Councils, road crews and landscape contractors have to cut grass on banks that are too steep to stand on safely. Today they do it with brush cutters, and people slip. They need a radio-controlled, battery-powered slope mower that one operator drives from level ground.

It must turn on the spot, work across a bank as well as up it, and leave its clippings finely chopped where they fall. Grass is often wet and hides stones. Rain must not stop work, but nobody will hose the mower down. It may roll over, and then nothing heavy may come loose. It must stop safely if the radio, the supply or the software fails. A mower with a flat battery must still be movable by hand. Two people lift it into a van, and it has to pass under low rails and branches.

Customers already own 52 V chargers. Dealers must find bearings, seals and screws as metric standard parts.

The maker is a small metalworking firm with two fitters and no budget for moulds or casting patterns.

| Target or limit | Value |
|---|---|
| Yearly volume | 60 |
| Works cost | at most €6,500 |
| Cutting width | at least 500 mm |
| Cutting height, set by radio | 25 to 80 mm |
| Width / length / height, at any cut | at most 650 / 1200 / 400 mm |
| Mass | at most 70 kg |
| Bank driven across | 60° |
| Bank climbed continuously | 40° |
| Travel speed | at least 1.2 m/s |
| Blade power | 2 kW |
| Supply and running time | 52 V, 2 h |
| Blade stop, also on power loss | within 2 s |
| Radio range | at least 150 m |

## Design

**Staying on the bank**

The 60° bank decides most things. Holding there by friction alone needs a coefficient of tan 60° = 1.7, which no tyre has on wet grass, so the mower must bite into the turf. It must also be wide at the ground and low.

Width is the first conflict. A drive with its wheel takes about 136 mm a side. Beside a 500 mm cut that makes 772 mm, against 650 allowed, and tracks beside the deck meet the same limit. So I put two wheels ahead of the deck and two behind. A round deck lets them tuck in at its corners. With a 560 mm blade the deck is 580 mm wide, and the wheels' outer faces stand at 318 mm from the middle, 28 mm further out than the deck. Level with its edge, they would let the mower tip before 60° at high cuts. Length over the wheels is at most 2 × (313 + 81 + 131) = 1050 mm.

All four wheels are driven, and the mower steers by skidding. That needs no steering linkage, and a castor would swing downhill. The torque for turning on the spot in turf must still be worked out.

The battery could sit on top of the blade motor, but lifting about 11 kg by 64 mm raises the centre of mass by 12 mm and costs about 2° of tipping angle. It goes behind the motor, flat on the chassis.

**Changing the cut while the skirt stays round the blade**

I could slide the blade motor in a fixed deck. The skirt would then have to pass over grass left 80 mm high, and would stand far above the blade at 25 mm, open to flying stones. Instead the whole deck moves. Each pair of wheels sits in a swing frame, pivoted 81 mm from its axle. Swinging from 26° up to 28° down moves the deck by 35 + 38 = 73 mm, for cuts of 20 to 93 mm. The rim stays 5 mm below the cutting edge throughout.

One bought actuator moves each frame: 150 mm stroke at 10 mm/s, so 15 s end to end. Half the weight, 280 N at 81 mm, gives 23 N m. Two wheels at rated torque push 2 × 20/0.128 = 312 N at up to 166 mm below the pivot, another 52 N m. The actuator's shortest lever is 127 mm, so it sees about 590 N of its 1000 N. At the motors' 45 N m peak and the highest cut it would see about 1.1 kN, over its rating, so banks that need the peak must be climbed at a low cut. Its screw locks itself. Above a cut of 70 mm the control board caps the wheels at 35 N m each, which keeps the load to (2 × 35/0.128 × 0.166 + 23) ÷ 0.127 = 0.9 kN even at the top of the travel. At 70 mm the full peak gives (2 × 45/0.128 × 0.143 + 23) ÷ 0.127 = 0.97 kN.

Both actuators stand on the deck's left, and each moves a cranked lever of 10 mm S355. I estimate 150 MPa there at 1000 N. The right side plate has no lever, so a 35 mm square tube carries the torque across.

**Four equal wheel drives**

On a 40° climb the slope pulls with 57 × 9.81 × sin 40° = 359 N. The lower pair carries about 70% of it: 126 N a wheel at 128 mm, or 16 N m. A frameless 85 mm motor gives 2.4 N m, so it needs a reduction. A planetary stage means a ring gear and several planets, four times over. One spur pair, 12 to 103 teeth, gives 8.58:1 and 20 N m with two gears, which serves the cost aim. The price is a motor 46 mm off the axle, and the side plate is hollowed for it.

At the 45 N m peak the tooth force is 45/0.0412 = 1.1 kN. I estimate 1130 MPa on the flanks, so both gears are case-hardened 16MnCr5. The pinion runs between two bearings.

The wheel bearings are sized by a skid turn on two wheels. Upright load at the outer ring gives 280 × (1 + 100/27.5) = 1.3 kN, and an equal side force at 128 mm radius over the 27.5 mm bearing spacing gives another 1.3 kN. The outer bearing, a 6005, has 6.55 kN static; the inner 16005 gets 2.3 of its 4.75 kN.

A 6 N m spring brake on each rotor holds 51 N m at the wheel. Four hold 1.6 kN against 484 N on a 60° bank. Two screws under the motor's cap release each brake, so a dead mower can be rolled.

The wheels are cages: a star disc, twelve 2 mm spokes and a ring, laser-cut in mild steel and welded. The spokes' teeth stand 3 mm beyond the ring and bite. Four wheels take 48 spokes, all one cut shape without tooling.

**Deck and blade**

The deck is a spun pan of 3 mm aluminium. A pressed pan would need a die that 60 a year can't pay for. Steel of the same thickness would add about 6 kg. Only 7 mm separates blade tip and skirt, so a spun cone welded inside closes the shoulder into a box ring. It stiffens the skirt and carries the pivot lugs. With no discharge opening, clippings are cut again.

The flat blade motor drives directly: 6.4 N m at 3000 rpm is 2 kW. Two 3 mm spring pins drive the blade and shear on a stone at 3.16 kN × (24 + 28) mm = 164 N m, plus the friction under the clamped blade. A spring brake on the motor's tail stops it without power: 0.031 kg m² × 314 rad/s ÷ 6 N m = 1.6 s.

**Power, stopping and cables**

Fourteen cells in series match the 52 V chargers (the buyer must confirm 58.8 V and the plug), and eight in parallel give 40 Ah. The cells sit in a stainless box whose lid has feet under the chassis nuts, to keep them in during a roll-over; the impact on feet and studs must be calculated. All drives at peak deliver 4.6 kW at their shafts; I estimate 136 A from a flat pack, behind a 150 A fuse.

The stop button, key, receiver relay, charge contact and tilt switch share one loop. Opening it drops the main contactor, and gates on the control board remove every drive enable and brake current without the processor.

The antenna stands outside the metal cover, for range. Front motor cables leave through rubber-lined notches and bow over the deck with bends of five diameters' radius at a 49 mm cut; the rear ones go down through the chassis. Their frame swings too, so their bends of 3.2 diameters must be widened. All pass through the crossbars, plug first, and plug in at both ends.

**Building and servicing it**

Deck, frames, wheels and cover are welded and coated first. Chassis and blade motor go on the deck. The four drives are built on the bench and screwed to the frames. Peel shims at the pivots take up welding error when the frames are hung. Then come actuators, wheels, electrics, battery and cover, and the blade last.

The battery charges in place. Changing it means four cover screws, unplugging the cover's loom and charge lead, then one battery plug and four nuts. That is slow, and I accept it.

**Check against the brief**

- Volume of 60: the processes suit it, with no moulds or patterns; the two fitters' hours must be added up.
- Cost: not costed; parts and labour must be priced against €6,500 before release. Four equal drives, laser-cut wheels, a spun deck and bought actuators serve it.
- Cutting width: met, 560 mm.
- Cutting height: met at rest, 20 to 80 mm. The actuators could reach 93, but the control board stops the deck at 80 for the sake of the 60° bank. At full speed the cranked blade's tips rise by an estimated 5 mm, which leaves almost no margin at the 25 mm end; to be tested. Ground too hard for the teeth adds 3 mm, a miss that calls for more upward swing.
- Size: met, 636 wide, 1050 long, and 359 high even at a cut of 93 mm.
- Mass: met, 57 of 70 kg. Handles for the two who lift it are still missing.
- 60° across: to be tested, also for grip. With the centre of mass an estimated 131 mm high at the lowest cut and 11 mm to the left, it tips at atan(307/131) = 67°. At the highest cut about half the mass stands 73 mm higher. With each wheel 30 mm further in, about level with the deck's edge, the mower would tip there at atan(277/168), just under 59°; at 636 mm wide, it tips at atan(307/168) = 61°. That is still close, so the control board also stops the deck at the 80 mm cut that the brief asks for: with half the mass 13 mm lower, the angle is atan(307/161) = 62°. A 22 mm bump under the upper wheels uses up those 2°, so the mass must come lower.
- 40° climb: to be tested for grip and for heat in the closed motors; the torque suffices, 16 of 20 N m. With some rolling resistance added, the motors reach their rating at about 45°.
- Speed: met, 110 rpm on a 128 mm radius is 1.47 m/s.
- Blade power: met, 2 kW.
- Supply: met, 52 V. Two hours: to be tested. 2080 Wh allows 1040 W on average, so full blade load lasts only about an hour; if the buyer means that load, the pack must more than double.
- Blade stop: about 1.7 s with the brake's delay; to be tested.
- Range: to be tested. The cover shades the antenna toward the front.
- Metric standard parts: met, with 6005 and similar bearings, 25 × 40 × 5 seals and ISO screws.

Other weak spots: the cover sheds rain but isn't sealed, so the bare control board needs a coating and a rain test; there is no lift sensor, and on hard floors the teeth make the mower wobble by 3 mm. A hand under a lifted deck can meet the blade, and a lift switch would be fooled in a climb, where the lower wheels' thrust unloads their frame just as a lift does. A yellow label on the deck's right and the manual therefore tell people to stop the mower by radio and draw the key before anyone lifts it or reaches under. The hazard stays open until a sensor compares both frames' loads and so tells a lift from a climb.

The torque cap and the 80 mm limit are settings of the control board, so the model that follows can't show them. We can't release the mower to you until it has been tested with both, and with this wheel stance.

design.py (build123d, millimetres) builds the pieces and their assembly, and ends with product, the parts list, where each made piece names the folder of its shop programs. Its other words: bodies: what moves as one, the first standing still; joins: how the copies of a body hold; joints: a tree, each at 0 in the pose drawn; loops: pins that close a linkage; couples: gears, screws, belts and cables; rolls: how it runs on the floor; cables: drawn only; order: each copy with the way it comes from, and how far; show: about six seconds of the product at work; along: threaded on before the wire is fixed; wobbles: wheels off centre; digs: goes into the ground; yearly: how many are made in a year; spec: the ratings, loads, sizes and flows of such a product; drives: what moves each axis; tools: tool points with their payload. Part 1 of 4:

FILE: design.py
"""Radio-controlled slope mower: a spun deck between two swing frames, four geared cage wheels, one blade.

The front is -y. Left is -x, the side of the two height actuators.
"""
import math

from build123d import *


UP = (Align.CENTER, Align.CENTER, Align.MIN)
DOWN = (Align.CENTER, Align.CENTER, Align.MAX)
CLEAR = {3: 3.4, 4: 4.5, 5: 5.5, 6: 6.6, 8: 9, 10: 10.5}  # clearance holes
CLOSE = {6: 6.2, 8: 8.2}  # for the bolts of the pivots
PITCH = {3: 0.5, 4: 0.7, 5: 0.8, 6: 1, 8: 1.25, 10: 1.5, 16: 1.5}
TAP_DRILL = {4: 3.3, 6: 5, 8: 6.8, 16: 14.5}
CLINCH_HOLE = {3: 4.2, 5: 6.4}
SEAT_FIT, SMALL_SEAT_FIT = 0.01, 0.006  # bearing seats on shafts, k5
PRESS_FIT = 0.04
END_PLAY = 0.2  # of the wheel shaft between its bearing seats
LEAD_IN, RING_EDGE = 0.5, 0.3
EDGE_BREAK = 0.2  # cover and liner are too large to tumble: their cut edges are broken by hand before welding
KEY_HIGH = {3: 3, 5: 5, 6: 6, 8: 7}  # DIN 6885, by the key's width


def polar(radius, angle, centre=(0, 0)):
    return centre[0] + radius * math.cos(math.radians(angle)), centre[1] + radius * math.sin(math.radians(angle))


def both_sides(points):
    """The right half of an outline or hole pattern, and its mirror image."""
    return [*points, *[(-x, y) for x, y in reversed(points)]]


# Frameless wheel motor
TORQUE_MOTOR_OD = 85  # stator's outer diameter
TORQUE_MOTOR_STACK = 23  # length of the lamination stack
TORQUE_MOTOR_LEN = 34.0  # stator's length over both end windings
TORQUE_MOTOR_GAP_D = 63  # stator's inner diameter
TORQUE_MOTOR_GAP = 0.6  # air gap between rotor and stator
TORQUE_MOTOR_BORE = 51  # rotor's bore
TORQUE_MOTOR_RIM = 2.2  # bare rim on the stack's end faces, outside the windings
TORQUE_MOTOR_SLOTS = 18  # stator slots
TORQUE_MOTOR_POLES = 20  # rotor poles
TORQUE_MOTOR_HALL = 3  # Hall sensors, hung from a board over the upper windings down to the rotor's magnets
TORQUE_MOTOR_BOARD = 2.5  # height that the sensor board adds at +z
TORQUE_MOTOR_WIRE = 2  # phase lead's outer diameter

# Pivot bush
PIVOT_BORE = 14  # shaft diameter
PIVOT_OD = 20  # outside diameter
PIVOT_OVERSIZE = 0.04  # s7, as sold
PIVOT_L = 14  # length in all, flange included
PIVOT_FLANGE = 26  # flange diameter
PIVOT_T = 3  # flange thickness
PIVOT_CH = 0.4  # chamfers

# Wheel shaft seal, DIN 3760
LIP_D = 25  # shaft diameter
LIP_OD = 40  # outer diameter, of the housing's bore
LIP_W = 5  # width
LIP_DUST = 1  # dust lips: 0 for type A, 1 for type AS

# Wave washer behind the rotor's tail bearing
WAVE_OD, WAVE_ID, WAVE_T, WAVE_HIGH = 25.6, 21.4, 0.3, 1.4  # at its working height, where it pushes with 40 N

# Rubber-lined P-clip
CLIP_D, CLIP_W, CLIP_WIDE = 9, 12, 14.4  # cable, band, over the rubber
CLIP_T, CLIP_LINER, CLIP_BEND, CLIP_GAP = 0.8, 1.5, 1.5, 0.2
CLIP_HOLE, CLIP_HX, CLIP_END, CLIP_RUN, CLIP_ARC = 5.3, 13, 19, 5, 283
CLIP_Z = CLIP_D / 2 + CLIP_LINER + CLIP_T  # the cable's axis

# Deck
DECK_R, DECK_T, DECK_SHOULDER = 290, 3, 40
DECK_TOP, DECK_RIM = 125, 44  # above the floor, at a cut of 49
NOSE_HOLE = 72  # for the blade motor's nose
MOTOR_BOLTS = [polar(75, a) for a in (45, 135, 225, 315)]  # four M8 on a 150 circle
CHASSIS_BOLTS = both_sides([(45, -160), (147, 140)])
DOUBLER_T, DOUBLER_FROM, DOUBLER_L = 4, 165, 120  # spreads the actuators' thrust under the deck's top
WARNING_LABEL, WARNING_AT = (60, 100, 0.5), (205, 0)  # on the deck's flat top, clear of the cover
# A cone, welded to top and skirt, closes the shoulder into a box ring: it carries the lugs, and keeps the skirt off the blade in a bump
LINER_T, LINER_BORE_R, LINER_KNEE_R, LINER_BEND_R, LINER_SLOPE = 3, 214, 222, 6, 40  # it leaves room for the blade's tips, which rise at speed
LINER_VENT_D, LINER_VENT_AT = 5, 68  # so far down the cone

# Swing frames: X along the arm from the pivot, Y up
PIVOT_Y, PIVOT_Z, ARM = 313, 122, 81
PLATE_T, PLATE_X = 10, 182  # side plates: thickness, outer face; so far out for the bank of 60 degrees
PLATE_NOSE, PLATE_BROW_FROM, PLATE_HEEL_TO = 22, 150, 245
PLATE_BROW = [(36, 54), (104, 52)]  # the upper edge: through, to
PLATE_HEEL = [(104, -52), (80, -59), (56, -53)]  # the lower edge
BAR, BAR_WALL, BAR_R, BAR_AT = 35, 2, 3, (46, 7)  # square crossbar
BAR_VENT_D, BAR_VENT_AT = 5, (-25, 6)
MOTOR_CABLE_D, CABLE_WAY, SLEEVE_D = 9, 9.5, 13  # the motor cables pass through the crossbar, plug first
LEVER_PIN, LEVER_LEAN, LEVER_W, LEVER_TIP_W = (11, 183), 23, 28, 22  # 150 MPa at the actuator's 1000 N
LEVER_RUN, LEVER_ROOT_R = 40, 25  # the run lies this far below the pin
LEVER_BEND_R = 2 * PLATE_T  # tighter bends would crack this plate
PIVOT_BOLT, PIVOT_PLAY = 8, 0.5  # a hardened sleeve, bolted to the side plate, turns in the lug's bush
PIVOT_SLEEVE = (CLOSE[PIVOT_BOLT], PIVOT_BORE - 0.04, PIVOT_L + 2 * PIVOT_PLAY)  # bore, outside, length
PIVOT_SHIM = (8.4, 24, 2)  # peeled or doubled, 0 to 4 a side, to suit the welded widths of deck and frame
LUG_T, LUG_NOSE = 10, 18
LUG_X = PLATE_X + PIVOT_SHIM[2] + PIVOT_PLAY + PIVOT_T
LUG_BACK = [(-90, 16), (-116, -26), (-116, -68), (-84, -68)]  # the deck cuts this edge
LUG_THROAT = [(-84, -68), (-76, -36), (-48, -LUG_NOSE)]

# Height actuators: Z from the base pin to the rod's eye, X toward the motor
ACT_X, ACT_PIN_Y, ACT_PIN_Z = -226, 15, 173
ACT_CLOSED, ACT_STROKE = 257, 150
ACT_EYE, ACT_EYE_R, ACT_ROD, ACT_PLAY = 20, 10, 20, 0.5
ACT_EYE_BORE, ACT_BOLT = 12.2, 6  # both eyes turn on bolted sleeves
EYE_SLEEVE = (CLOSE[ACT_BOLT], ACT_EYE_BORE - 0.2, ACT_EYE + 2 * ACT_PLAY)
EYE_SHIM = (6.4, 18, 1)  # peeled or doubled, 0 to 2, to suit the welded gap between the cheeks
ACT_GEAR_Z, ACT_GEAR_H, ACT_GEAR_W = 14, 20, 40
ACT_SEAM_Z, ACT_CASE_SCREWS = 19, [(x, side * 14) for x in (-14, 17, 42) for side in (-1, 1)]  # of the gear case's back
ACT_TUBE, ACT_KEEL, ACT_TUBE_END, ACT_CAP_L = 30, 20, 234, 12
ACT_MOTOR_D, ACT_MOTOR_X, ACT_MOTOR_END = 39, 34, 114
ACT_GASKETS, ACT_GASKET_T, ACT_GASKET_SEAT, ACT_GASKET_BORE = (34, 40), 1.6, 1.3, 32
CHEEK_T, CHEEK_FOOT, CHEEK_HEAD, CHEEK_H, CHEEK_R = 10, 70, 52, 59, 10
ACT_LEAD_D, ACT_LEAD_Y, SADDLE, SADDLE_X = 4.5, -17, (18, 20, 14), -177  # a saddle holds both leads on the deck

# Wheel drive: Z along the axle, outward from the side plate
MODULE, PINION_TEETH, GEAR_TEETH, SHIFT, BACKLASH = 0.8, 12, 103, 0.3, 0.04  # flank pressure 760 MPa at 20 N m, 1130 at 45
OFFSET = MODULE * (PINION_TEETH + GEAR_TEETH) / 2
RATIO = GEAR_TEETH / PINION_TEETH
MOTOR_BEARING, TAIL_BEARING, PINION_BEARING = (12, 28, 8), (10, 26, 8), (7, 22, 7)  # 6001, 6000 and 627: the pinion runs between two bearings
INNER_BEARING, WHEEL_BEARING = (25, 47, 8), (25, 47, 12)  # 16005 and 6005, 27.5 apart: a skid turn on two wheels asks 2.7 kN of their static 4.75 and 6.55
HOUSING_R, HOUSING_T, HOUSING_FLANGE = 56, 12, 7
HOUSING_PILOT, HOUSING_BOSS_D, HOUSING_BOSS = 2.5, 36, 4
PINION_HOLE, INNER_RELIEF_D, RELIEF = 22, 40, 0.5
GEARCASE_END_R, GEAR_ROOM_R, PINION_ROOM_R = 42, 43, 25
GEARCASE_FLOOR, GEARCASE_FACE, GEARCASE_TOP, GEARCASE_BOSS_D = 32, 35, 46.5, 58
GEARCASE_COLLAR_D, PINION_BOSS_R, PINION_BOSS_TOP = 56, 15, 42
GUARD_HOLE, GUARD_T = 34, 1  # a lip keeps grass off the seal
FRAME_SCREWS = [polar(50, a) for a in (107, 139, 221, 253)]
RIM_SCREWS, END_SCREW = [polar(49.5, a) for a in (62, 123, 180, 237, 298)], (80, 0)
END_THREAD_DEPTH, END_DRILL_DEPTH = 8.5, 12  # blind, to keep water out of the motor behind it
GEARCASE_SCREWS = [*RIM_SCREWS, END_SCREW]
DOWEL_D, DOWEL_L, DOWEL_DEPTH, DOWELS = 4, 12, 6.5, [polar(49.5, a) for a in (88, 272)]
DOWEL_DRILL, DOWEL_DRILL_DEPTH = 3.8, 7.5  # blind in both halves, so the dowels are captive
CAN_SCREWS = [polar(46.75, a) for a in (45, 135, 225, 315)]
CAN_SCREW_SINK, CAN_THREAD_DEPTH, CAN_DRILL_DEPTH = 8, 11, 15
CAN_D, CAN_L, CAN_SEAM, CAN_SEAM_W, CAN_SEAM_DEPTH = 102, 74, 66, 1.1, 0.5
STATOR_SEAT, STACK_END, MAGNET_L = TORQUE_MOTOR_OD + 0.05, 32, TORQUE_MOTOR_STACK + 4
WINDING_ROOM_D, BULKHEAD, BULKHEAD_T, BULKHEAD_HOLE = 82, 42, 11, 20
BRAKE_D, BRAKE_L, BRAKE_HUB_END, BRAKE_KEY_AT, BRAKE_NOTCH_AT = 82, 19, 15, 7, -30
RELEASE_SCREWS, RELEASE_THREAD, RELEASE_LIFT = [polar(25, a) for a in (90, 270)], 13, 1.5  # run home, they draw the armature off, and a dead mower rolls
GLAND_D, GLAND_AT, GLAND_FACE, GLAND_FACE_D, GLAND_THREAD, GLAND_DRILL = 16, 47.5, 49.5, 23, 11, 16
POCKET_W, POCKET_R, POCKET_AT, POCKET_HALF, POCKET_FLOOR = 22, 29.5, 30, 33, 1.5  # in the bulkhead, for the plug that joins the cable to motor and brake
LEAD_HOLE_D, LEAD_HOLE_R, LEAD_HOLE_AT = 10, 35, 65  # the motor's leads come through its floor here
CAP_D, CAP_T, CAP_ROOF, CAP_BORE = 96, 7, 4.5, 83
CAP_THREAD, CAP_PITCH, CAP_SKIRT, CAP_NECK_D, CAP_NECK, CAP_SEAL_D, CAP_THREAD_DEPTH = 90, 1.5, 10, 87, 3.15, 90.2, 12  # the cap screws in on an O-ring
CAP_BOSS_D, CAP_BOSS, RIBS, RIB_T, RIB_END = 30, 4, 16, 2, 43
SPANNER_HOLE_D, SPANNER_HOLE_DEPTH, SPANNER_HOLES = 4, 3.5, [polar(45, a + 180 / RIBS) for a in range(0, 360, 90)]  # for a pin spanner
PINION_FROM, PINION_TO, NECK_D, NECK_FROM, NECK_CONE_D = 12.5, 32, 8, 9, 11
ROTOR_COLLAR_D, ROTOR_COLLAR, ROTOR_SEAT_D, ROTOR_STEP_D = 17, 2, 15, 13
ROTOR_HUB_LIP_D, ROTOR_HUB_LIP, ROTOR_HUB_RECESS_D, ROTOR_HUB_RECESS = 55, 1, 42, 8
GEAR_FROM, GEAR_W, GEAR_HOLE_D, GEAR_HOLES = 13, 18, 14, [polar(27, a) for a in range(30, 390, 60)]
GEAR_BORE, GEAR_HUB, GEAR_RECESS_D = 28, 14, 70  # the wheel bearing reaches into the recess
AXLE_D, AXLE_COLLAR_D, AXLE_COLLAR, AXLE_SHOULDER, AXLE_END = 20, 32, 1, 47, 70
AXLE_THREAD_DEPTH, AXLE_DRILL_DEPTH = 19, 24
BRAKE_KEY, ROTOR_KEY, GEAR_KEY, WHEEL_KEY = (3, 10, 1.8), (5, 14, 3), (8, 14, 4), (6, 20, 3.5)  # DIN 6885: width, length, depth in the shaft
ROTOR_KEY_Z, GEAR_KEY_Z, WHEEL_KEY_Z = -16, 19, 58.5
ROTOR_KEYWAY, HUB_KEYWAY, GEAR_KEYWAY = 2.3, 2.8, 3.3  # depth in the hubs
MOTOR_BEARING_Z, INNER_BEARING_Z = -HOUSING_BOSS, 2.5
WHEEL_BEARING_Z = GEAR_FROM + GEAR_HUB + AXLE_COLLAR
SEAL_Z = GEARCASE_TOP - GUARD_T
ROTOR_HUB_Z = MOTOR_BEARING_Z - ROTOR_COLLAR
BRAKE_Z = -BULKHEAD - BULKHEAD_T
BRAKE_KEY_Z = BRAKE_Z - BRAKE_KEY_AT
TAIL_SEAT_Z = -BULKHEAD - TAIL_BEARING[2] - WAVE_HIGH
ROTOR_TAIL = BRAKE_HUB_END - BRAKE_Z

# Cage wheel, in the drive's coordinates
WHEEL_R, SPOKES, SPOKE_T, SLOT_PLAY = 131, 12, 2, 0.2
STAR_Z, STAR_T, STAR_ROOT, STAR_TIP_CUT, HALF_LAP = 48, 4, 92, 127.5, 112
RING_Z, RING_T, RING_R, RING_BORE_R = 133, 3, 128, 105
LOBE_R, LOBE_Z, TOOTH_ROOT, SPOKE_ARCH = 18.5, 44, 115, (103, 72)
HUB_D, HUB_SPIGOT, HUB_END = 36, 32, 71  # keyed to the shaft
SPOKE_ROOT, SPOKE_SNIPE = (40, 17), 4  # long and high: each spoke is welded to the hub as a gusset, its corner cut clear of the star's bead
HUB_WASHER = (8.4, 30, 5)  # thick, because it bridges the hub's bore
WHEEL_TURN = (-14, -13, 13, -16)

# Cover
COVER_T, COVER_BEND_R, COVER_H = 2, 2, 166
COVER_HALF, RIDGE_Y, COVER_REAR_Y, COVER_CORNER = 163, 3, 320, 70
NOSE_Y, NOSE_HALF = -197, 76
SLOPE = math.degrees(math.atan2(COVER_H, RIDGE_Y - NOSE_Y))
FLANK = math.degrees(math.atan2(COVER_HALF - NOSE_HALF, RIDGE_Y - NOSE_Y))
COVER_TOP = DECK_TOP + COVER_H
NOTCH_H, CABLE_NOTCH, ACTUATOR_NOTCH = 16, (168, 32), (22, 24)
NOTCH_GUARD, NOTCH_GUARD_OPENING = (40, 19, 2), (22, 13.5)  # rubber behind the cable notches
COVER_SCREW_Y, COVER_SCREW_X, COVER_SCREW_Z = 68, 55, 16
STOP_Y, STOP_D, STOP_HEAD, STOP_COLLAR, STOP_H, STOP_DISH = 70, 16, 26, 21, 21, (14, 1)
STRIP_Y, STRIP_L, STRIP_W, STRIP_H, STRIP_SCREW_X, LAMPS, LAMP_PITCH, STRIP_LEAD_HOLE = 23, 196, 30, 6, 88, 12, 13, 8
POWER_AT, POWER_D = (122, 36), 16  # along the right flank, and up
ANTENNA_DROP, ANTENNA_D, ANTENNA_STUD = 36, 16, 10  # its dome stands outside the rear wall, clear of the metal
RECEIVER_CASE, RECEIVER_Y, SMA_D, SMA_L = (36, 50, 16), 220, 6.35, 9  # under the roof, with an SMA jack for the antenna's lead
INLET_X, INLET_D, INLET_L = -50, 22, 30  # the charger plugs in beside it

# Blade and its motor
SWEEP, BLADE_T, BLADE_W, BLADE_BEND_R, CUT = 560, 4, 48, 12, 49
CRANK_X, CRANK_ANGLE, CRANK_DROP = 60, 20, 12
EDGE_L, EDGE_W, EDGE_ANGLE, EDGE_LAND = 110, 7, 30, 0.5
WING_L, WING_W, WING_ANGLE, WING_END = 80, 20, 25, 266
SHEAR_PIN_D, SHEAR_PIN_L = 3, 12  # on a stone they shear at 165 N m, before the key does
SHEAR_PINS = [polar(24, 0), polar(28, 165)]  # on two circles and out of line, so that the blade won't go on upside down
SHEAR_PIN_WALL, SHEAR_PIN_CHAMFER, SHEAR_PIN_SLOT = 0.6, 0.6, 0.36  # ISO 8752 as fitted; it springs out to 3.4
ADAPTER_D, ADAPTER_T, ADAPTER_HUB, ADAPTER_H = 64, 8, 40, 32
SPINDLE_D, SPINDLE_BEARING, SPINDLE_TOP_BEARING = 22, (30, 55, 13), (15, 35, 11)  # the adapter seats on the shaft's 30 shoulder
BLADE_MOTOR_D, BLADE_MOTOR_H, BLADE_FLANGE, BLADE_FLANGE_T, BLADE_NOSE_D, BLADE_NOSE = 136, 45, 130, 10, 70, 27
BLADE_BRAKE_TURN, BLADE_BRAKE_THREAD = 255, 7.5  # on the motor's tail; 6 N m stops blade and rotor, 0.031 kg m2, from 3000 rpm in 1.7 s
OUTLET, OUTLET_Y = (30, 16, 16), -56  # the lead for phases and Hall sensors leaves this box on the motor's top
ADAPTER_Z = CUT + CRANK_DROP + BLADE_T

# Chassis, battery and electrics
CHASSIS_T, CHASSIS_PLAY, TAB_W, TAB_REAR_W, TAB_H = 2, 0.2, 40, 150, 21
FLOOR = DECK_TOP + CHASSIS_T
CHASSIS_HALF = COVER_HALF - COVER_T - CHASSIS_PLAY - 2 * CHASSIS_T
CHASSIS_REAR = COVER_REAR_Y - COVER_T - 2 * CHASSIS_T
TAIL_HALF = COVER_HALF - COVER_T - 1.5  # behind the deck the chassis closes the cover from below
CHASSIS_OUTLINE = both_sides([(80, -172), (CHASSIS_HALF, 5), (CHASSIS_HALF, 176), (TAIL_HALF, 180), (TAIL_HALF, 248.5), (94, CHASSIS_REAR)])
FLOOR_SLOT, FLOOR_SLOTS = (24, 13), both_sides([(145, 242)])  # the rear motor cables go down here, plug first
FLOOR_GUARD, FLOOR_GUARD_HOLE = (30, 19, 2), (17, 9.5)  # rubber over these slots
WINDOW, WINDOWS = (50, 150), both_sides([(32, 165), (96, 165)])  # under the battery
BOX_L, BOX_W, BOX_H, BOX_T, BOX_Y = 273, 191, 95, 1.5, 170
EAR_W, EAR_REACH, EAR_X, EAR_YS = 26, 156, 147, (-52, 40)
BATTERY_STUDS = both_sides([(EAR_X, y) for y in EAR_YS])
LID_FOOT_SLOT, LID_RELIEF = 8, (9, 2)  # the lid's feet lie on the tray's ears under the same nuts, and keep the cells in when the mower rolls over
LID_LIP, LID_STUD_X, LID_STUD_Z = 16, 70, 84
STRAP_W, STRAP_T, STRAP_RISE, STRAP_R, STRAP_TAIL = 25, 1.5, 27, 25, 10  # two carrying straps, held by the tray's studs
SOCKET_AT, CHARGE_SOCKET_AT, SOCKET_D = (-112, -58), (-112, 58), 20
CHARGE_FUSE, CHARGE_FUSE_AT = (16, 44, 11), (-116, 0)  # on the cells, in the plus lead to the charge socket
CELL_D, CELL_L, CELL_PITCH, SERIES, PARALLEL = 21.2, 70, 21.7, 14, 8  # size 21700
PACK, PAD_T = (266, 184, 74), 2  # rubber lies between the cells and the steel, below and on all four sides
TOP_PAD, TOP_PAD_T, TOP_PAD_AT = (30, 100), 23, 70  # the lid squeezes the foam to 16
POST_H, POSTS = 70, [(-76, 21), (-74, -52), (76, -56), (146, 58)]
SHELF_T, SHELF_Z = 2, FLOOR + POST_H
SHELF_TOP = SHELF_Z + SHELF_T
SHELF_OUTLINE = [(-82, -64), (126, -64), (154, 2), (154, 66), (-82, 66), (-82, -4), (-69, -4), (-69, -32), (-82, -32)]
FOOT_T, FOOT_W, FOOT_L = 3, 20, 12
DRIVER, BLADE_DRIVER, CONVERTER, CONTACTOR, BLOCK = (110, 62, 26), (90, 58, 44), (64, 58, 22), (44, 44, 52), (36, 36, 58)
TILT_SWITCH, TILT_SWITCH_AT, RESISTOR, RESISTOR_AT = (24, 24, 20), (92, -92, 66), (160, 32, 22), (0, 293, 0)
FRONT_DRIVER_AT, REAR_DRIVER_AT, BLADE_DRIVER_AT = (0, -115, 0), (0, 34, 180), (108, 5, 90)  # x, y, turn
CONVERTER_AT, CONTACTOR_AT, BLOCK_AT = (108, 0, 90), (-112, 30, 90), (-101, -56, 90)
CABLE_BEND, FLEX_BEND = 3.2, 5  # radius in diameters: where a cable lies still, and where the front frame flexes it
FRONT_KNEE, FRONT_CLIP_TURN, FRONT_CLIP_AT = (69.5, -135), 35, 16.5  # the front motor cables turn between plug and clip, so that each clip aims through its notch
FRONT_CLIP = polar(FRONT_CLIP_AT, -FRONT_CLIP_TURN, FRONT_KNEE)
CHASSIS_CLIPS = [*[(side * FRONT_CLIP[0], FRONT_CLIP[1], -90 - side * FRONT_CLIP_TURN) for side in (1, -1)], (-130, ACT_LEAD_Y, -90)]  # x, y, turn: they hold the cables of motors and actuators
SHELF_CLIPS = [(*at, -90) for at in both_sides([(76, 54)])]
BOARD, BOARD_R, BOARD_T, BOARD_AT, BOARD_LIFT = (124, 60), 3, 1.6, (0, -32), 8
BOARD_HOLES = both_sides([(57, -25), (57, 25)])
BOARD_PLUGS = {"supply": (-45, -11), "rear lift": (-45, 16), "front lift": (-45, 3), "rear wheels": (-18, 22), "stop loop": (-3, 22), "cover": (16, 21), "tilt": (36, 22),
               "blade brake": (-28, -23), "front wheels": (-12, -24), "blade": (30, -24)}

AXLE_Z = RING_R
SWING = math.degrees(math.asin((AXLE_Z - PIVOT_Z) / ARM))
LEVER_R = math.hypot(*LEVER_PIN)
LEVER_ANGLE = math.degrees(math.atan2(LEVER_PIN[1], LEVER_PIN[0])) + SWING


def rod_eye(swing):
    """Where the lever's pin lies (outward, up) when the frame has swung up by that angle."""
    return polar(LEVER_R, LEVER_ANGLE + swing, (PIVOT_Y, PIVOT_Z))


def swing_at(length):
    out, up = ACT_PIN_Y - PIVOT_Y, ACT_PIN_Z - PIVOT_Z
    base = math.hypot(out, up)
    return math.degrees(math.atan2(up, out) - math.acos((base**2 + LEVER_R**2 - length**2) / (2 * base * LEVER_R))) - LEVER_ANGLE


def rise_at(swing):
    out, up = rod_eye(swing)
    return math.degrees(math.atan2(up - ACT_PIN_Z, out - ACT_PIN_Y))


ACT_LENGTH = math.dist(rod_eye(0), (ACT_PIN_Y, ACT_PIN_Z))
LEVER_TAB = -ACT_X + ACT_ROD / 2 + ACT_PLAY - (PLATE_X - PLATE_T)  # from the plate's inner face to the tab's


# ---------------------------------------------------------------- features that many pieces share
def turned(*profile):
    """Half a round piece's section, as (radius, z) corners, for revolving about Z."""
    with BuildSketch(Plane.XZ) as section:
        Polygon(*profile, align=None)
    return section.sketch


def stepped(*steps, bore=0):
    """A shaft's half section from (diameter, from, to) steps along rising Z, with a lead-in on each outside corner."""
    corners = [(bore / 2, steps[0][1])]
    for k, (d, start, end) in enumerate(steps):
        before = d - (steps[k - 1][0] if k else 0)
        after = d - (steps[k + 1][0] if k + 1 < len(steps) else 0)
        edge = min(LEAD_IN, (end - start) / 8)
        corners += [(d / 2 - edge, start), (d / 2, start + edge)] if before > 2 * edge else [(d / 2, start)]
        corners += [(d / 2, end - edge), (d / 2 - edge, end)] if after > 2 * edge else [(d / 2, end)]
    return [*corners, (bore / 2, steps[-1][2])]


def bore_section(d, mouth, floor):
    """A seat from its mouth to its floor, with a lead-in."""
    way = math.copysign(LEAD_IN, floor - mouth)
    return turned((0, mouth), (d / 2 + LEAD_IN, mouth), (d / 2, mouth + way), (d / 2, floor), (0, floor))


def belted(r0, r1, distance):
    """The outline round two circles on the X axis."""
    angle = math.degrees(math.acos((r0 - r1) / distance))
    far = (distance, 0)
    with BuildSketch() as outline:
        with BuildLine():
            ThreePointArc(polar(r0, angle), (-r0, 0), polar(r0, -angle))
            Line(polar(r0, -angle), polar(r1, -angle, far))
            ThreePointArc(polar(r1, -angle, far), polar(r1, 0, far), polar(r1, angle, far))
            Line(polar(r1, angle, far), polar(r0, angle))
        make_face()
    return outline.sketch


def edge_at(x, y, outward, on=Plane.XY):
    """A sheet's edge: Y points out of the sheet, X runs along the edge."""
    return Plane(on.location * Location((x, y, 0), (0, 0, outward - 90)))


def fold(edge, length, angle, radius, t):
    """The bend on an edge, toward +Z if the angle is positive, and the plane of the flange beyond it."""
    lift = t + radius if angle > 0 else -radius
    with BuildPart() as bend:
        with BuildSketch(Plane(edge.origin + edge.z_dir * t / 2, edge.x_dir, edge.y_dir)):
            Rectangle(length, t)
        revolve(axis=Axis(edge.origin + edge.z_dir * lift, edge.x_dir * math.copysign(1, angle)), revolution_arc=abs(angle))
    return bend.part, Plane(edge.location * Pos(0, 0, lift) * Rot(angle, 0, 0) * Pos(0, 0, -lift))


def setback(angle, radius, t):
    return (radius + t) * math.tan(math.radians(angle / 2))


def spur_outline(teeth, shift):
    """Involute teeth of 20 degrees, the first on +X."""
    pressure = math.radians(20)
    pitch_r = MODULE * teeth / 2
    base, root, tip = pitch_r * math.cos(pressure), pitch_r + MODULE * (shift - 1.25), pitch_r + MODULE * (shift + 1)
    thick = MODULE * (math.pi / 2 + 2 * shift * math.tan(pressure)) - BACKLASH

    def half(r):
        roll = math.acos(min(base / r, 1))
        return math.degrees(thick / (2 * pitch_r) + math.tan(pressure) - pressure - math.tan(roll) + roll)

    low = max(base, root)
    radii, step = (low, (low + tip) / 2, tip), 360 / teeth
    with BuildSketch() as outline:
        with BuildLine():
            for a in (k * step for k in range(teeth)):
                for side in (-1, 1):
                    ThreePointArc(*[polar(r, a + side * half(r)) for r in radii])
                    if low > root:
                        Line(polar(root, a + side * half(low)), polar(low, a + side * half(low)))
                ThreePointArc(polar(tip, a - half(tip)), polar(tip, a), polar(tip, a + half(tip)))
                ThreePointArc(polar(root, a + half(low)), polar(root, a + step / 2), polar(root, a + step - half(low)))
        make_face()
    return outline.sketch


def key_plane(shaft_d, key, z):
    """The floor of a keyway on the shaft's +X side."""
    return Plane((shaft_d / 2 - key[2], 0, z), (0, 0, 1), (1, 0, 0))


def keyway(shaft_d, key, z):
    with BuildSketch(key_plane(shaft_d, key, z)) as slot:
        SlotOverall(key[1], key[0])
    return slot.sketch


def brake_screws(turn=0):
    """The three fixing holes of a brake that is turned by that angle."""
    return [polar(36, turn + a) for a in (60, 180, 300)]


def feet(size, at=(0, 0, 0)):
    """The two fixing holes of an electrical unit that stands at x, y, turned by an angle."""
    return [polar((size[0] + FOOT_L) / 2, at[2] + a, at) for a in (0, 180)]


CHASSIS_STUDS = [*feet(DRIVER, FRONT_DRIVER_AT), *feet(BLADE_DRIVER, BLADE_DRIVER_AT), *feet(CONTACTOR, CONTACTOR_AT), *feet(BLOCK, BLOCK_AT),
                 *feet(TILT_SWITCH, TILT_SWITCH_AT), *feet(RESISTOR, RESISTOR_AT)]
SHELF_STUDS = [*feet(DRIVER, REAR_DRIVER_AT), *feet(CONVERTER, CONVERTER_AT)]
BOARD_POSTS = [(x + BOARD_AT[0], y + BOARD_AT[1]) for x, y in BOARD_HOLES]
BOX_STUDS = [(x, y + BOX_Y) for x, y in BATTERY_STUDS]
CHASSIS_CLIP_STUDS, SHELF_CLIP_STUDS = [[polar(CLIP_HX, at[2], at) for at in clips] for clips in (CHASSIS_CLIPS, SHELF_CLIPS)]


# ---------------------------------------------------------------- deck
def deck_section(inset):
    """Half the section of the deck's outside, or of the room in it; the top lies on z = 0."""
    with BuildSketch(Plane.XZ) as section:
        with Locations((0, -inset)):
            Rectangle(DECK_R - inset, DECK_TOP - DECK_RIM - inset, align=(Align.MIN, Align.MAX))
        fillet(section.vertices().group_by(Axis.X)[-1].sort_by(Axis.Y)[-1], DECK_SHOULDER - inset)
    return section.sketch


def make_deck():
    with BuildPart() as deck:
        revolve(deck_section(0), Axis.Z)
        revolve(deck_section(DECK_T), Axis.Z, mode=Mode.SUBTRACT)
        Hole(NOSE_HOLE / 2)
        for d, places in ((CLEAR[8], MOTOR_BOLTS), (CLEAR[6], CHASSIS_BOLTS)):
            with Locations(*places):
                Hole(d / 2)
    return deck.part


LINER_CENTRE = (LINER_KNEE_R, -LINER_T - LINER_BEND_R)
LINER_BROW = polar(LINER_BEND_R + LINER_T, 90 - LINER_SLOPE, LINER_CENTRE)
LINER_L = (DECK_R - DECK_T - LINER_BROW[0]) / math.cos(math.radians(LINER_SLOPE))
LINER_VENT = polar(LINER_VENT_AT, -LINER_SLOPE, LINER_BROW)


def make_deck_liner():
    """The flange's top lies on z = 0."""
    foot, (vent_r, vent_z) = polar(LINER_L, -LINER_SLOPE, LINER_BROW), LINER_VENT
    with BuildPart() as liner:
        with BuildSketch(Plane.XZ) as section:
            with BuildLine():
                outer = CenterArc(LINER_CENTRE, LINER_BEND_R + LINER_T, 90, -LINER_SLOPE)
                inner = CenterArc(LINER_CENTRE, LINER_BEND_R, 90, -LINER_SLOPE)
                Polyline(outer @ 1, foot, polar(LINER_T, -90 - LINER_SLOPE, foot), inner @ 1)
                Polyline(inner @ 0, (LINER_BORE_R, -LINER_T), (LINER_BORE_R, 0), outer @ 0)
            make_face()
            chamfer([section.vertices().group_by(Axis.X)[0].sort_by(Axis.Y)[0], section.vertices().sort_by(Axis.Y)[0]], EDGE_BREAK)  # both edges that face the blade
        revolve(axis=Axis.Z)
        with Locations(Pos(vent_r, 0, vent_z) * Rot(0, LINER_SLOPE, 0)):
            Cylinder(LINER_VENT_D / 2, 3 * LINER_T, mode=Mode.SUBTRACT)  # vents and drains the welded ring
    return liner.part


def make_deck_doubler():
    with BuildPart() as doubler:
        with BuildSketch() as outline:
            Circle(LINER_BORE_R - 4)
            with Locations((-DOUBLER_FROM, 0)):
                Rectangle(DECK_R, DOUBLER_L, align=(Align.MAX, Align.CENTER), mode=Mode.INTERSECT)
            fillet(outline.vertices(), 15)
        extrude(amount=DOUBLER_T)
    return doubler.part


def lug_outline():
    with BuildSketch() as outline:
        with BuildLine():
            Polyline((0, LUG_NOSE), *LUG_BACK)
            ThreePointArc(*LUG_THROAT)
            Line(LUG_THROAT[-1], (0, -LUG_NOSE))
            ThreePointArc((0, -LUG_NOSE), (LUG_NOSE, 0), (0, LUG_NOSE))
        make_face()
    return outline.sketch


def make_pivot_lug():
    deck_place = Plane((-PIVOT_Y, DECK_TOP - PIVOT_Z, -LUG_X), (0, 0, 1), (0, 1, 0))
    with BuildPart() as lug:
        extrude(lug_outline(), amount=LUG_T)
        revolve(deck_place * deck_section(0), Axis(deck_place.origin, deck_place.z_dir), mode=Mode.SUBTRACT)  # coped to the skirt
        revolve(bore_section(PIVOT_OD, 0, LUG_T), Axis.Z, mode=Mode.SUBTRACT)
    return lug.part


def make_mirrored_pivot_lug():
    with BuildPart() as lug:
        add(make_pivot_lug())
        mirror(about=Plane.XZ, mode=Mode.REPLACE)
    return lug.part


CHEEK_HOLE_D, CHEEK_HOLES = CLOSE[ACT_BOLT], both_sides([(ACT_PIN_Y, ACT_PIN_Z - DECK_TOP)])


def make_actuator_cheek():
    with BuildPart() as cheek:
        with BuildSketch() as outline:
            Polygon(*both_sides([(CHEEK_FOOT / 2, 0), (CHEEK_HEAD / 2, CHEEK_H)]), align=None)
            fillet(outline.vertices().group_by(Axis.Y)[-1], CHEEK_R)
            with Locations(*CHEEK_HOLES):
                Circle(CHEEK_HOLE_D / 2, mode=Mode.SUBTRACT)
        extrude(amount=CHEEK_T)
    return cheek.part


def make_warning_label():
    with BuildPart() as label:
        with BuildSketch():
            RectangleRounded(*WARNING_LABEL[:2], 4)
        extrude(amount=WARNING_LABEL[2])
    return label.part


# ---------------------------------------------------------------- swing frames
PLATE_HOLES = [(ARM + x, y) for x, y in FRAME_SCREWS]
LEVER_LINE = edge_at(*LEVER_PIN, 90 + LEVER_LEAN)


def plate_outline(lever):
    """A crescent from the pivot round the axle, hollowed for the motor; on the left it rises into the lever."""
    with BuildSketch() as outline:
        with BuildLine():
            brow = ThreePointArc(polar(PLATE_NOSE, PLATE_BROW_FROM), *PLATE_BROW)
            heel = ThreePointArc(*PLATE_HEEL)
            Line(brow @ 1, heel @ 0)
            Line(heel @ 1, polar(PLATE_NOSE, PLATE_HEEL_TO))
            ThreePointArc(polar(PLATE_NOSE, PLATE_HEEL_TO), (-PLATE_NOSE, 0), brow @ 0)
        make_face()
        with Locations((ARM + OFFSET, 0)):
            Circle(CAN_D / 2 + 0.5, mode=Mode.SUBTRACT)
        if lever:
            with Locations(LEVER_LINE.location * Pos(0, -LEVER_RUN - PLATE_T / 2 - LEVER_BEND_R)):
                Rectangle(LEVER_W, 100, align=(Align.CENTER, Align.MAX))
            fillet([v for v in outline.vertices() if 50 < v.Y < 70 and v.X < ARM + 10], LEVER_ROOT_R)
        Circle(CLOSE[PIVOT_BOLT] / 2, mode=Mode.SUBTRACT)
        with Locations(*PLATE_HOLES):
            Circle(CLEAR[6] / 2, mode=Mode.SUBTRACT)
    return outline.sketch


def make_side_plate():
    with BuildPart() as plate:
        extrude(plate_outline(False), amount=PLATE_T)
    return plate.part


def make_front_lever_plate():
    run_l = LEVER_TAB - PLATE_T - 2 * LEVER_BEND_R
    tab_l = LEVER_RUN - PLATE_T / 2 - LEVER_BEND_R
    with BuildPart() as plate:
        extrude(plate_outline(True), amount=PLATE_T)
        bend, run = fold(edge_at(0, -LEVER_RUN - PLATE_T / 2 - LEVER_BEND_R, 90, LEVER_LINE), LEVER_W, 90, LEVER_BEND_R, PLATE_T)
        add(bend)
        with BuildSketch(run):
            Rectangle(LEVER_W, run_l, align=(Align.CENTER, Align.MIN))
        extrude(amount=PLATE_T)
        bend, tab = fold(edge_at(0, run_l, 90, run), LEVER_W, -90, LEVER_BEND_R, PLATE_T)
        add(bend)
        with BuildSketch(tab):
            Polygon(*both_sides([(LEVER_W / 2, 0), (LEVER_TIP_W / 2, tab_l)]), align=None)
            with Locations((0, tab_l)):
                Circle(LEVER_TIP_W / 2)
                Circle(CLOSE[ACT_BOLT] / 2, mode=Mode.SUBTRACT)
        extrude(amount=PLATE_T)
    return plate.part


def make_rear_lever_plate():
    with BuildPart() as plate:
        add(make_front_lever_plate())
        mirror(about=Plane.XY, mode=Mode.REPLACE)
    return plate.part


def sleeve(bore, outside, length):
    with BuildPart() as tube:
        Cylinder(outside / 2, length, align=UP)
        chamfer(tube.edges().filter_by(GeomType.CIRCLE), RING_EDGE)
        Hole(bore / 2)
    return tube.part


def make_pivot_sleeve():
    return sleeve(*PIVOT_SLEEVE)


def make_eye_sleeve():
    return sleeve(*EYE_SLEEVE)


BAR_L = 2 * (PLATE_X - PLATE_T)
SLEEVE_HOLES = [(-BAR_AT[1], side * (PLATE_X - GLAND_AT)) for side in (-1, 1)]


def make_crossbar():
    with BuildPart() as bar:
        with BuildSketch():
            RectangleRounded(BAR, BAR, BAR_R)
            RectangleRounded(BAR - 2 * BAR_WALL, BAR - 2 * BAR_WALL, BAR_R - BAR_WALL, mode=Mode.SUBTRACT)
        extrude(amount=BAR_L / 2, both=True)
        with BuildSketch(Plane.YZ.offset(BAR / 2)):
            with Locations((BAR_VENT_AT[1], -BAR_VENT_AT[0])):
                Circle(BAR_VENT_D / 2)  # vents the welded tube
        extrude(amount=-BAR_WALL, mode=Mode.SUBTRACT)
        with Locations(Plane.YZ.offset(BAR / 2)):
            with Locations(*SLEEVE_HOLES):
                Hole(SLEEVE_D / 2)
    return bar.part


# ---------------------------------------------------------------- wheel drive
MOTOR_AXIS = Axis((OFFSET, 0, 0), (0, 0, 1))
HOUSING_CAN_SCREWS = [(OFFSET + x, y) for x, y in CAN_SCREWS]
INNER_SEAT_Z = INNER_BEARING_Z - END_PLAY
PINION_END = PINION_TO + PINION_BEARING[2]
PINION_SEAT_Z = PINION_END + RELIEF  # this bearing floats


def make_gear_housing():
    with BuildPart() as housing:
        extrude(belted(HOUSING_R, CAN_D / 2, OFFSET), amount=HOUSING_FLANGE)
        extrude(belted(HOUSING_R, GEARCASE_END_R, OFFSET), amount=HOUSING_T)
        with Locations((OFFSET, 0)):
            Cylinder(TORQUE_MOTOR_OD / 2, HOUSING_PILOT, align=DOWN)
            Cylinder(HOUSING_BOSS_D / 2, HOUSING_BOSS, align=DOWN)
            Hole(PINION_HOLE / 2)
        chamfer([e for e in housing.edges().filter_by(GeomType.CIRCLE) if e.radius > CAN_D / 3 and e.center().Z < -1], LEAD_IN)
        revolve(Pos(OFFSET, 0) * bore_section(MOTOR_BEARING[1], MOTOR_BEARING_Z, MOTOR_BEARING_Z + MOTOR_BEARING[2]), MOTOR_AXIS, mode=Mode.SUBTRACT)
        revolve(bore_section(INNER_BEARING[1], HOUSING_T, INNER_SEAT_Z), Axis.Z, mode=Mode.SUBTRACT)
        with Locations((0, 0, INNER_SEAT_Z)):
            Cylinder(INNER_RELIEF_D / 2, RELIEF, align=DOWN, mode=Mode.SUBTRACT)
        with Locations(Plane.XY.offset(HOUSING_T)):
            with Locations(*HOUSING_CAN_SCREWS):
                CounterBoreHole(CLEAR[4] / 2, CAN_SCREW_SINK / 2, HOUSING_T - HOUSING_FLANGE)
            for d, places in ((6, FRAME_SCREWS), (4, RIM_SCREWS)):
                with Locations(*places):
                    Hole(d / 2)
            with Locations(END_SCREW):
                CounterBoreHole(TAP_DRILL[4] / 2, 2, END_THREAD_DEPTH, END_DRILL_DEPTH)  # M4
            with Locations(*DOWELS):
                CounterBoreHole(DOWEL_DRILL / 2, DOWEL_D / 2, DOWEL_DEPTH, DOWEL_DRILL_DEPTH)
    return housing.part


def make_gear_cover():
    with BuildPart() as cover:
        extrude(Plane.XY.offset(HOUSING_T) * belted(HOUSING_R, GEARCASE_END_R, OFFSET), amount=GEARCASE_FACE - HOUSING_T)
        revolve(turned(*stepped((GEARCASE_BOSS_D, GEARCASE_FLOOR, GEARCASE_TOP))), Axis.Z)
        extrude(Plane.XY.offset(GEARCASE_FACE) * belted(GEARCASE_BOSS_D / 2, PINION_BOSS_R, OFFSET), amount=PINION_BOSS_TOP - GEARCASE_FACE)
        extrude(Plane.XY.offset(HOUSING_T) * belted(GEAR_ROOM_R, PINION_ROOM_R, OFFSET), amount=GEARCASE_FLOOR - HOUSING_T, mode=Mode.SUBTRACT)
        with Locations((0, 0, WHEEL_BEARING_Z)):
            Cylinder(GEARCASE_COLLAR_D / 2, GEARCASE_FLOOR - WHEEL_BEARING_Z, align=UP)
        Hole(GUARD_HOLE / 2)
        revolve(Pos(OFFSET, 0) * bore_section(PINION_BEARING[1], GEARCASE_FLOOR, PINION_SEAT_Z), MOTOR_AXIS, mode=Mode.SUBTRACT)
        revolve(bore_section(WHEEL_BEARING[1], WHEEL_BEARING_Z, WHEEL_BEARING_Z + WHEEL_BEARING[2]), Axis.Z, mode=Mode.SUBTRACT)
        revolve(bore_section(LIP_OD, WHEEL_BEARING_Z + WHEEL_BEARING[2], SEAL_Z), Axis.Z, mode=Mode.SUBTRACT)
        with Locations(*GEARCASE_SCREWS):
            Hole(CLEAR[4] / 2)
        with Locations(*[(*at, HOUSING_T) for at in DOWELS]):
            Cylinder((DOWEL_D + 0.03) / 2, DOWEL_DEPTH, align=UP, mode=Mode.SUBTRACT)
            Cylinder(DOWEL_DRILL / 2, DOWEL_DRILL_DEPTH, align=UP, mode=Mode.SUBTRACT)
    return cover.part


CAN_THREAD_BORE = CAP_THREAD - 1.6
BRAKE_SCREWS, LEAD_HOLE = brake_screws(POCKET_AT), polar(LEAD_HOLE_R, LEAD_HOLE_AT)
GLAND_PLANE = Plane((GLAND_FACE, 0, -GLAND_AT), (0, 0, 1), (1, 0, 0))


def make_motor_can():
    """The stator lies ahead of a bulkhead, the brake behind it; the cable leaves on +X."""
    with BuildPart() as can:
        revolve(turned(*stepped((CAN_D, -CAN_L, 0), bore=BULKHEAD_HOLE)), Axis.Z)
        with BuildSketch(Plane.XZ):
            with Locations((CAN_D / 2, -CAN_SEAM)):
                Rectangle(2 * CAN_SEAM_DEPTH, CAN_SEAM_W)
        revolve(axis=Axis.Z, mode=Mode.SUBTRACT)
        revolve(bore_section(STATOR_SEAT, 0, -STACK_END), Axis.Z, mode=Mode.SUBTRACT)
        Cylinder(WINDING_ROOM_D / 2, BULKHEAD, align=DOWN, mode=Mode.SUBTRACT)
        revolve(bore_section(TAIL_BEARING[1], -BULKHEAD, TAIL_SEAT_Z), Axis.Z, mode=Mode.SUBTRACT)
        revolve(bore_section(CAP_SEAL_D, -CAN_L, CAP_NECK - CAN_L), Axis.Z, mode=Mode.SUBTRACT)
        with Locations((0, 0, -CAN_L)):
            Cylinder(CAP_THREAD / 2, CAP_THREAD_DEPTH, align=UP, mode=Mode.SUBTRACT)
            Cylinder(CAN_THREAD_BORE / 2, CAN_L + BRAKE_Z, align=UP, mode=Mode.SUBTRACT)
        with Locations(*CAN_SCREWS):
            Cylinder(2, CAN_THREAD_DEPTH, align=DOWN, mode=Mode.SUBTRACT)  # M4
            Cylinder(TAP_DRILL[4] / 2, CAN_DRILL_DEPTH, align=DOWN, mode=Mode.SUBTRACT)
        with Locations(Plane.XY.offset(BRAKE_Z)):
            with Locations(*BRAKE_SCREWS):
                Cylinder(2, BULKHEAD_T, align=UP, mode=Mode.SUBTRACT)
            with Locations(LEAD_HOLE):
                Cylinder(LEAD_HOLE_D / 2, BULKHEAD_T, align=UP, mode=Mode.SUBTRACT)
        with BuildSketch(Plane.XY.offset(BRAKE_Z)):
            with BuildLine(mode=Mode.PRIVATE):
                middle = CenterArc((0, 0), POCKET_R, POCKET_AT - POCKET_HALF, 2 * POCKET_HALF)
            SlotArc(middle, POCKET_W)
        extrude(amount=BULKHEAD_T - POCKET_FLOOR, mode=Mode.SUBTRACT)
        with Locations(GLAND_PLANE):
            Cylinder(GLAND_FACE_D / 2, 3, align=UP, mode=Mode.SUBTRACT)
            Cylinder(GLAND_D / 2, GLAND_THREAD, align=DOWN, mode=Mode.SUBTRACT)  # M16 x 1.5, through into the pocket
            Cylinder(TAP_DRILL[16] / 2, GLAND_DRILL, align=DOWN, mode=Mode.SUBTRACT)
    return can.part


CAP_SECTION = stepped((CAP_THREAD, -CAP_SKIRT, -CAP_NECK), (CAP_NECK_D, -CAP_NECK, 0), (CAP_D, 0, CAP_T))


def make_motor_cap():
    with BuildPart() as cap:
        revolve(turned((0, CAP_T), (RIB_END, CAP_T), (CAP_BOSS_D / 2, CAP_T + CAP_BOSS), (0, CAP_T + CAP_BOSS)), Axis.Z)
        with BuildSketch(Plane.XY.offset(CAP_T)):
            Circle(CAP_BOSS_D / 2)
            with PolarLocations(0, RIBS):
                Rectangle(RIB_END - 1, RIB_T, align=(Align.MIN, Align.CENTER))
        extrude(amount=CAP_BOSS, mode=Mode.INTERSECT)
        revolve(turned(*CAP_SECTION), Axis.Z)
        revolve(bore_section(CAP_BORE, -CAP_SKIRT, CAP_ROOF), Axis.Z, mode=Mode.SUBTRACT)
        with Locations(*[(*at, CAP_T) for at in SPANNER_HOLES]):
            Hole(SPANNER_HOLE_D / 2, SPANNER_HOLE_DEPTH)
    return cap.part


PINION_TIP_D = MODULE * (PINION_TEETH + 2 + 2 * SHIFT)
GEAR_TIP_D = MODULE * (GEAR_TEETH + 2 - 2 * SHIFT)
ROTOR_HUB_L = ROTOR_HUB_LIP + MAGNET_L
ROTOR_STEPS = [(TAIL_BEARING[0] - 0.02, -ROTOR_TAIL, BRAKE_Z + 1), (TAIL_BEARING[0] + SEAT_FIT, BRAKE_Z + 1, -BULKHEAD), (ROTOR_STEP_D, -BULKHEAD, ROTOR_HUB_Z - ROTOR_HUB_L),
               (ROTOR_SEAT_D + PRESS_FIT, ROTOR_HUB_Z - ROTOR_HUB_L, ROTOR_HUB_Z), (ROTOR_COLLAR_D, ROTOR_HUB_Z, MOTOR_BEARING_Z),
               (MOTOR_BEARING[0] + SEAT_FIT, MOTOR_BEARING_Z, MOTOR_BEARING_Z + MOTOR_BEARING[2])]
NECK = [(NECK_CONE_D / 2, MOTOR_BEARING_Z + MOTOR_BEARING[2]), (NECK_D / 2, NECK_FROM), (NECK_D / 2, PINION_FROM)]
JOURNAL = (PINION_BEARING[0] + SMALL_SEAT_FIT, PINION_TO, PINION_END)


def make_pinion_shaft():
    with BuildPart() as shaft:
        revolve(turned(*stepped(*ROTOR_STEPS)[:-2], *NECK, (0, PINION_FROM)), Axis.Z)
        extrude(Plane.XY.offset(PINION_FROM) * spur_outline(PINION_TEETH, SHIFT), amount=PINION_TO - PINION_FROM, dir=(0, 0, 1))
        revolve(turned((0, PINION_TO), (JOURNAL[0] / 2, PINION_TO), *stepped(JOURNAL)[-3:]), Axis.Z)
        for d, key, z in ((TAIL_BEARING[0], BRAKE_KEY, BRAKE_KEY_Z), (ROTOR_SEAT_D, ROTOR_KEY, ROTOR_KEY_Z)):
            extrude(keyway(d, key, z), amount=key[0], mode=Mode.SUBTRACT)
    return shaft.part

ROTOR_HUB_STEPS = [(TORQUE_MOTOR_BORE - 0.04, -ROTOR_HUB_L, -ROTOR_HUB_LIP), (ROTOR_HUB_LIP_D, -ROTOR_HUB_LIP, 0)]


def make_rotor_hub():
    with BuildPart() as hub:
        revolve(turned(*stepped(*ROTOR_HUB_STEPS)), Axis.Z)
        with Locations((0, 0, -ROTOR_HUB_L)):
            Cylinder(ROTOR_HUB_RECESS_D / 2, ROTOR_HUB_RECESS, align=UP, mode=Mode.SUBTRACT)
        revolve(turned((0, 0), (ROTOR_SEAT_D / 2 + RING_EDGE, 0), (ROTOR_SEAT_D / 2, -RING_EDGE), (ROTOR_SEAT_D / 2, -ROTOR_HUB_L), (0, -ROTOR_HUB_L)), Axis.Z, mode=Mode.SUBTRACT)
        with BuildSketch():
            Rectangle(ROTOR_SEAT_D / 2 + ROTOR_KEYWAY, ROTOR_KEY[0], align=(Align.MIN, Align.CENTER))
        extrude(amount=-ROTOR_HUB_L, mode=Mode.SUBTRACT)
    return hub.part


def make_wheel_gear():
    with BuildPart() as gear:
        extrude(spur_outline(GEAR_TEETH, -SHIFT), amount=GEAR_W, dir=(0, 0, 1))
        revolve(bore_section(GEAR_RECESS_D, GEAR_W, GEAR_HUB), Axis.Z, mode=Mode.SUBTRACT)
        revolve(bore_section(GEAR_BORE, GEAR_HUB, 0), Axis.Z, mode=Mode.SUBTRACT)
        with BuildSketch():
            Rectangle(GEAR_BORE / 2 + GEAR_KEYWAY, GEAR_KEY[0], align=(Align.MIN, Align.CENTER))
            with Locations(*GEAR_HOLES):
                Circle(GEAR_HOLE_D / 2)
        extrude(amount=GEAR_W, mode=Mode.SUBTRACT)
    return gear.part


AXLE_STEPS = [(INNER_BEARING[0] + SEAT_FIT, INNER_BEARING_Z, INNER_BEARING_Z + INNER_BEARING[2]), (GEAR_BORE + PRESS_FIT, INNER_BEARING_Z + INNER_BEARING[2], GEAR_FROM + GEAR_HUB),
              (AXLE_COLLAR_D, GEAR_FROM + GEAR_HUB, WHEEL_BEARING_Z), (WHEEL_BEARING[0] + SEAT_FIT, WHEEL_BEARING_Z, AXLE_SHOULDER), (AXLE_D - 0.03, AXLE_SHOULDER, AXLE_END)]


def make_wheel_shaft():
    with BuildPart() as shaft:
        revolve(turned(*stepped(*AXLE_STEPS)), Axis.Z)
        for d, key, z in ((GEAR_BORE, GEAR_KEY, GEAR_KEY_Z), (AXLE_D, WHEEL_KEY, WHEEL_KEY_Z)):
            extrude(keyway(d, key, z), amount=key[0], mode=Mode.SUBTRACT)
        with Locations((0, 0, AXLE_END)):
            Cylinder(4, AXLE_THREAD_DEPTH, align=DOWN, mode=Mode.SUBTRACT)  # M8
            Cylinder(TAP_DRILL[8] / 2, AXLE_DRILL_DEPTH, align=DOWN, mode=Mode.SUBTRACT)
    return shaft.part


def make_torque_motor_stack():
    with BuildPart() as stack:
        with Locations((0, 0, TORQUE_MOTOR_STACK / 2)):
            Cylinder(TORQUE_MOTOR_OD / 2, TORQUE_MOTOR_STACK)
            Cylinder(TORQUE_MOTOR_GAP_D / 2, TORQUE_MOTOR_STACK, mode=Mode.SUBTRACT)
        with Locations((0, 0, TORQUE_MOTOR_STACK / 2)):
            with PolarLocations(TORQUE_MOTOR_GAP_D / 2, TORQUE_MOTOR_SLOTS):
                Box(2.4, 1.2, TORQUE_MOTOR_STACK, mode=Mode.SUBTRACT)  # slot mouths between the teeth
    return stack.part


def make_torque_motor_windings():
    tall = (TORQUE_MOTOR_LEN - TORQUE_MOTOR_STACK) / 2
    outer, inner = TORQUE_MOTOR_OD / 2 - TORQUE_MOTOR_RIM, TORQUE_MOTOR_GAP_D / 2 + 1.3
    with BuildPart() as windings:
        for z in (-tall / 2, TORQUE_MOTOR_STACK + tall / 2):
            with Locations((0, 0, z)):
                Cylinder(outer, tall)
                Cylinder(inner, tall, mode=Mode.SUBTRACT)
        ends = windings.edges().filter_by(GeomType.CIRCLE).group_by(Axis.Z)
        chamfer(ends[0] + ends[-1], tall * 0.3)
        for z in (-tall, TORQUE_MOTOR_STACK + tall):
            with Locations((0, 0, z)):
                with PolarLocations((outer + inner) / 2, TORQUE_MOTOR_SLOTS):
                    Box(outer - inner + 2, 0.5 + TORQUE_MOTOR_OD / 150, tall * 1.5, mode=Mode.SUBTRACT)  # between the coils
    return windings.part


def make_torque_motor_rotor():
    outer = TORQUE_MOTOR_GAP_D / 2 - TORQUE_MOTOR_GAP
    with BuildPart() as rotor:
        with Locations((0, 0, TORQUE_MOTOR_STACK / 2)):
            Cylinder(outer, TORQUE_MOTOR_STACK + 4)  # the magnets stand 2 mm out at each end
            Cylinder(TORQUE_MOTOR_BORE / 2, TORQUE_MOTOR_STACK + 4, mode=Mode.SUBTRACT)
            with PolarLocations(outer, TORQUE_MOTOR_POLES):
                Box((outer - TORQUE_MOTOR_BORE / 2) * 1.1, 0.5, TORQUE_MOTOR_STACK + 4, mode=Mode.SUBTRACT)  # between the magnets
    return rotor.part


def make_torque_motor_leads():
    top = (TORQUE_MOTOR_LEN + TORQUE_MOTOR_STACK) / 2
    mid = (TORQUE_MOTOR_OD / 2 - TORQUE_MOTOR_RIM + TORQUE_MOTOR_GAP_D / 2 + 1.3) / 2
    with BuildPart() as leads:
        with Locations((-mid, 0, top)):  # three phases, as far as the bulkhead
            with GridLocations(0, TORQUE_MOTOR_WIRE + 0.4, 1, 3):
                Cylinder(TORQUE_MOTOR_WIRE / 2, 4, align=UP)
        if TORQUE_MOTOR_HALL:
            with BuildPart(mode=Mode.ADD):
                with Locations((0, 0, top + 0.6)):
                    Cylinder(mid + 2, 1.2)
                    Cylinder(TORQUE_MOTOR_GAP_D / 2 + 0.4, 1.2, mode=Mode.SUBTRACT)
                    Box(TORQUE_MOTOR_OD, TORQUE_MOTOR_OD, 9, align=(Align.MAX, Align.CENTER, Align.CENTER), mode=Mode.SUBTRACT)
                for k in (-1, 0, 1):  # the sensors reach down beside the magnets' ends, 120 electrical degrees apart
                    with Locations(Location((0, 0, 0), (0, 0, k * 240 / TORQUE_MOTOR_POLES)) * Location((TORQUE_MOTOR_GAP_D / 2 + 0.65, 0, TORQUE_MOTOR_STACK + 0.2))):
                        Box(1, 2.8, top + 0.8 - TORQUE_MOTOR_STACK, align=(Align.CENTER, Align.CENTER, Align.MIN))
                for k in (-2, -1, 0, 1, 2):
                    with Locations((mid, k * 1.4, top + TORQUE_MOTOR_BOARD / 2)):
                        Box(1.2, 1.2, TORQUE_MOTOR_BOARD)  # pads of the five thin sensor leads
    return leads.part


def make_brake_body():
    with BuildPart() as body:
        Cylinder(BRAKE_D / 2, BRAKE_L, align=UP)
        Hole(10)
        with Locations((0, 0, 2)):
            Cylinder(31, 3.3, align=UP, mode=Mode.SUBTRACT)  # the disc runs between flange and armature
        with Locations(*brake_screws()):
            Hole(CLEAR[4] / 2)
        with Locations(*[(*at, BRAKE_L) for at in RELEASE_SCREWS]):
            Hole(2, RELEASE_THREAD)
        with PolarLocations(BRAKE_D / 2, 1, BRAKE_NOTCH_AT):
            Box(18, 10, BRAKE_L, align=UP, mode=Mode.SUBTRACT)  # the leads leave here
    return body.part


def make_brake_disc():
    with BuildPart() as disc:
        revolve(turned((5, 1), (9, 1), (9, 2.15), (30, 2.15), (30, 5.15), (9, 5.15), (9, BRAKE_HUB_END), (5, BRAKE_HUB_END)), Axis.Z)
        Box(6.4, BRAKE_KEY[0], 40, align=(Align.MIN, Align.CENTER, Align.CENTER), mode=Mode.SUBTRACT)
    return disc.part


# ---------------------------------------------------------------- cage wheel
HUB_STEPS = [(HUB_SPIGOT, AXLE_SHOULDER, STAR_Z + STAR_T), (HUB_D, STAR_Z + STAR_T, HUB_END)]


def make_wheel_hub():
    with BuildPart() as hub:
        revolve(turned(*stepped(*HUB_STEPS)), Axis.Z)
        revolve(bore_section(AXLE_D, AXLE_SHOULDER, HUB_END), Axis.Z, mode=Mode.SUBTRACT)
        with BuildSketch():
            Rectangle(AXLE_D / 2 + HUB_KEYWAY, WHEEL_KEY[0], align=(Align.MIN, Align.CENTER))
        extrude(amount=HUB_END, mode=Mode.SUBTRACT)
    return hub.part


def make_hub_washer():
    return make_ring(*HUB_WASHER)


def make_star_disc():
    with BuildPart() as star:
        with BuildSketch():
            Polygon(*[polar(STAR_ROOT if k % 2 else WHEEL_R, k * 180 / SPOKES) for k in range(2 * SPOKES)], align=None)
            with PolarLocations(HALF_LAP - SLOT_PLAY / 2, SPOKES):
                Rectangle(WHEEL_R, SPOKE_T + SLOT_PLAY, align=(Align.MIN, Align.CENTER), mode=Mode.SUBTRACT)
            with PolarLocations(STAR_TIP_CUT, SPOKES):
                Rectangle(10, 10, align=(Align.MIN, Align.CENTER), mode=Mode.SUBTRACT)  # blunt beside the slot
            Circle((HUB_SPIGOT + SLOT_PLAY) / 2, mode=Mode.SUBTRACT)
        extrude(amount=STAR_T)
    return star.part
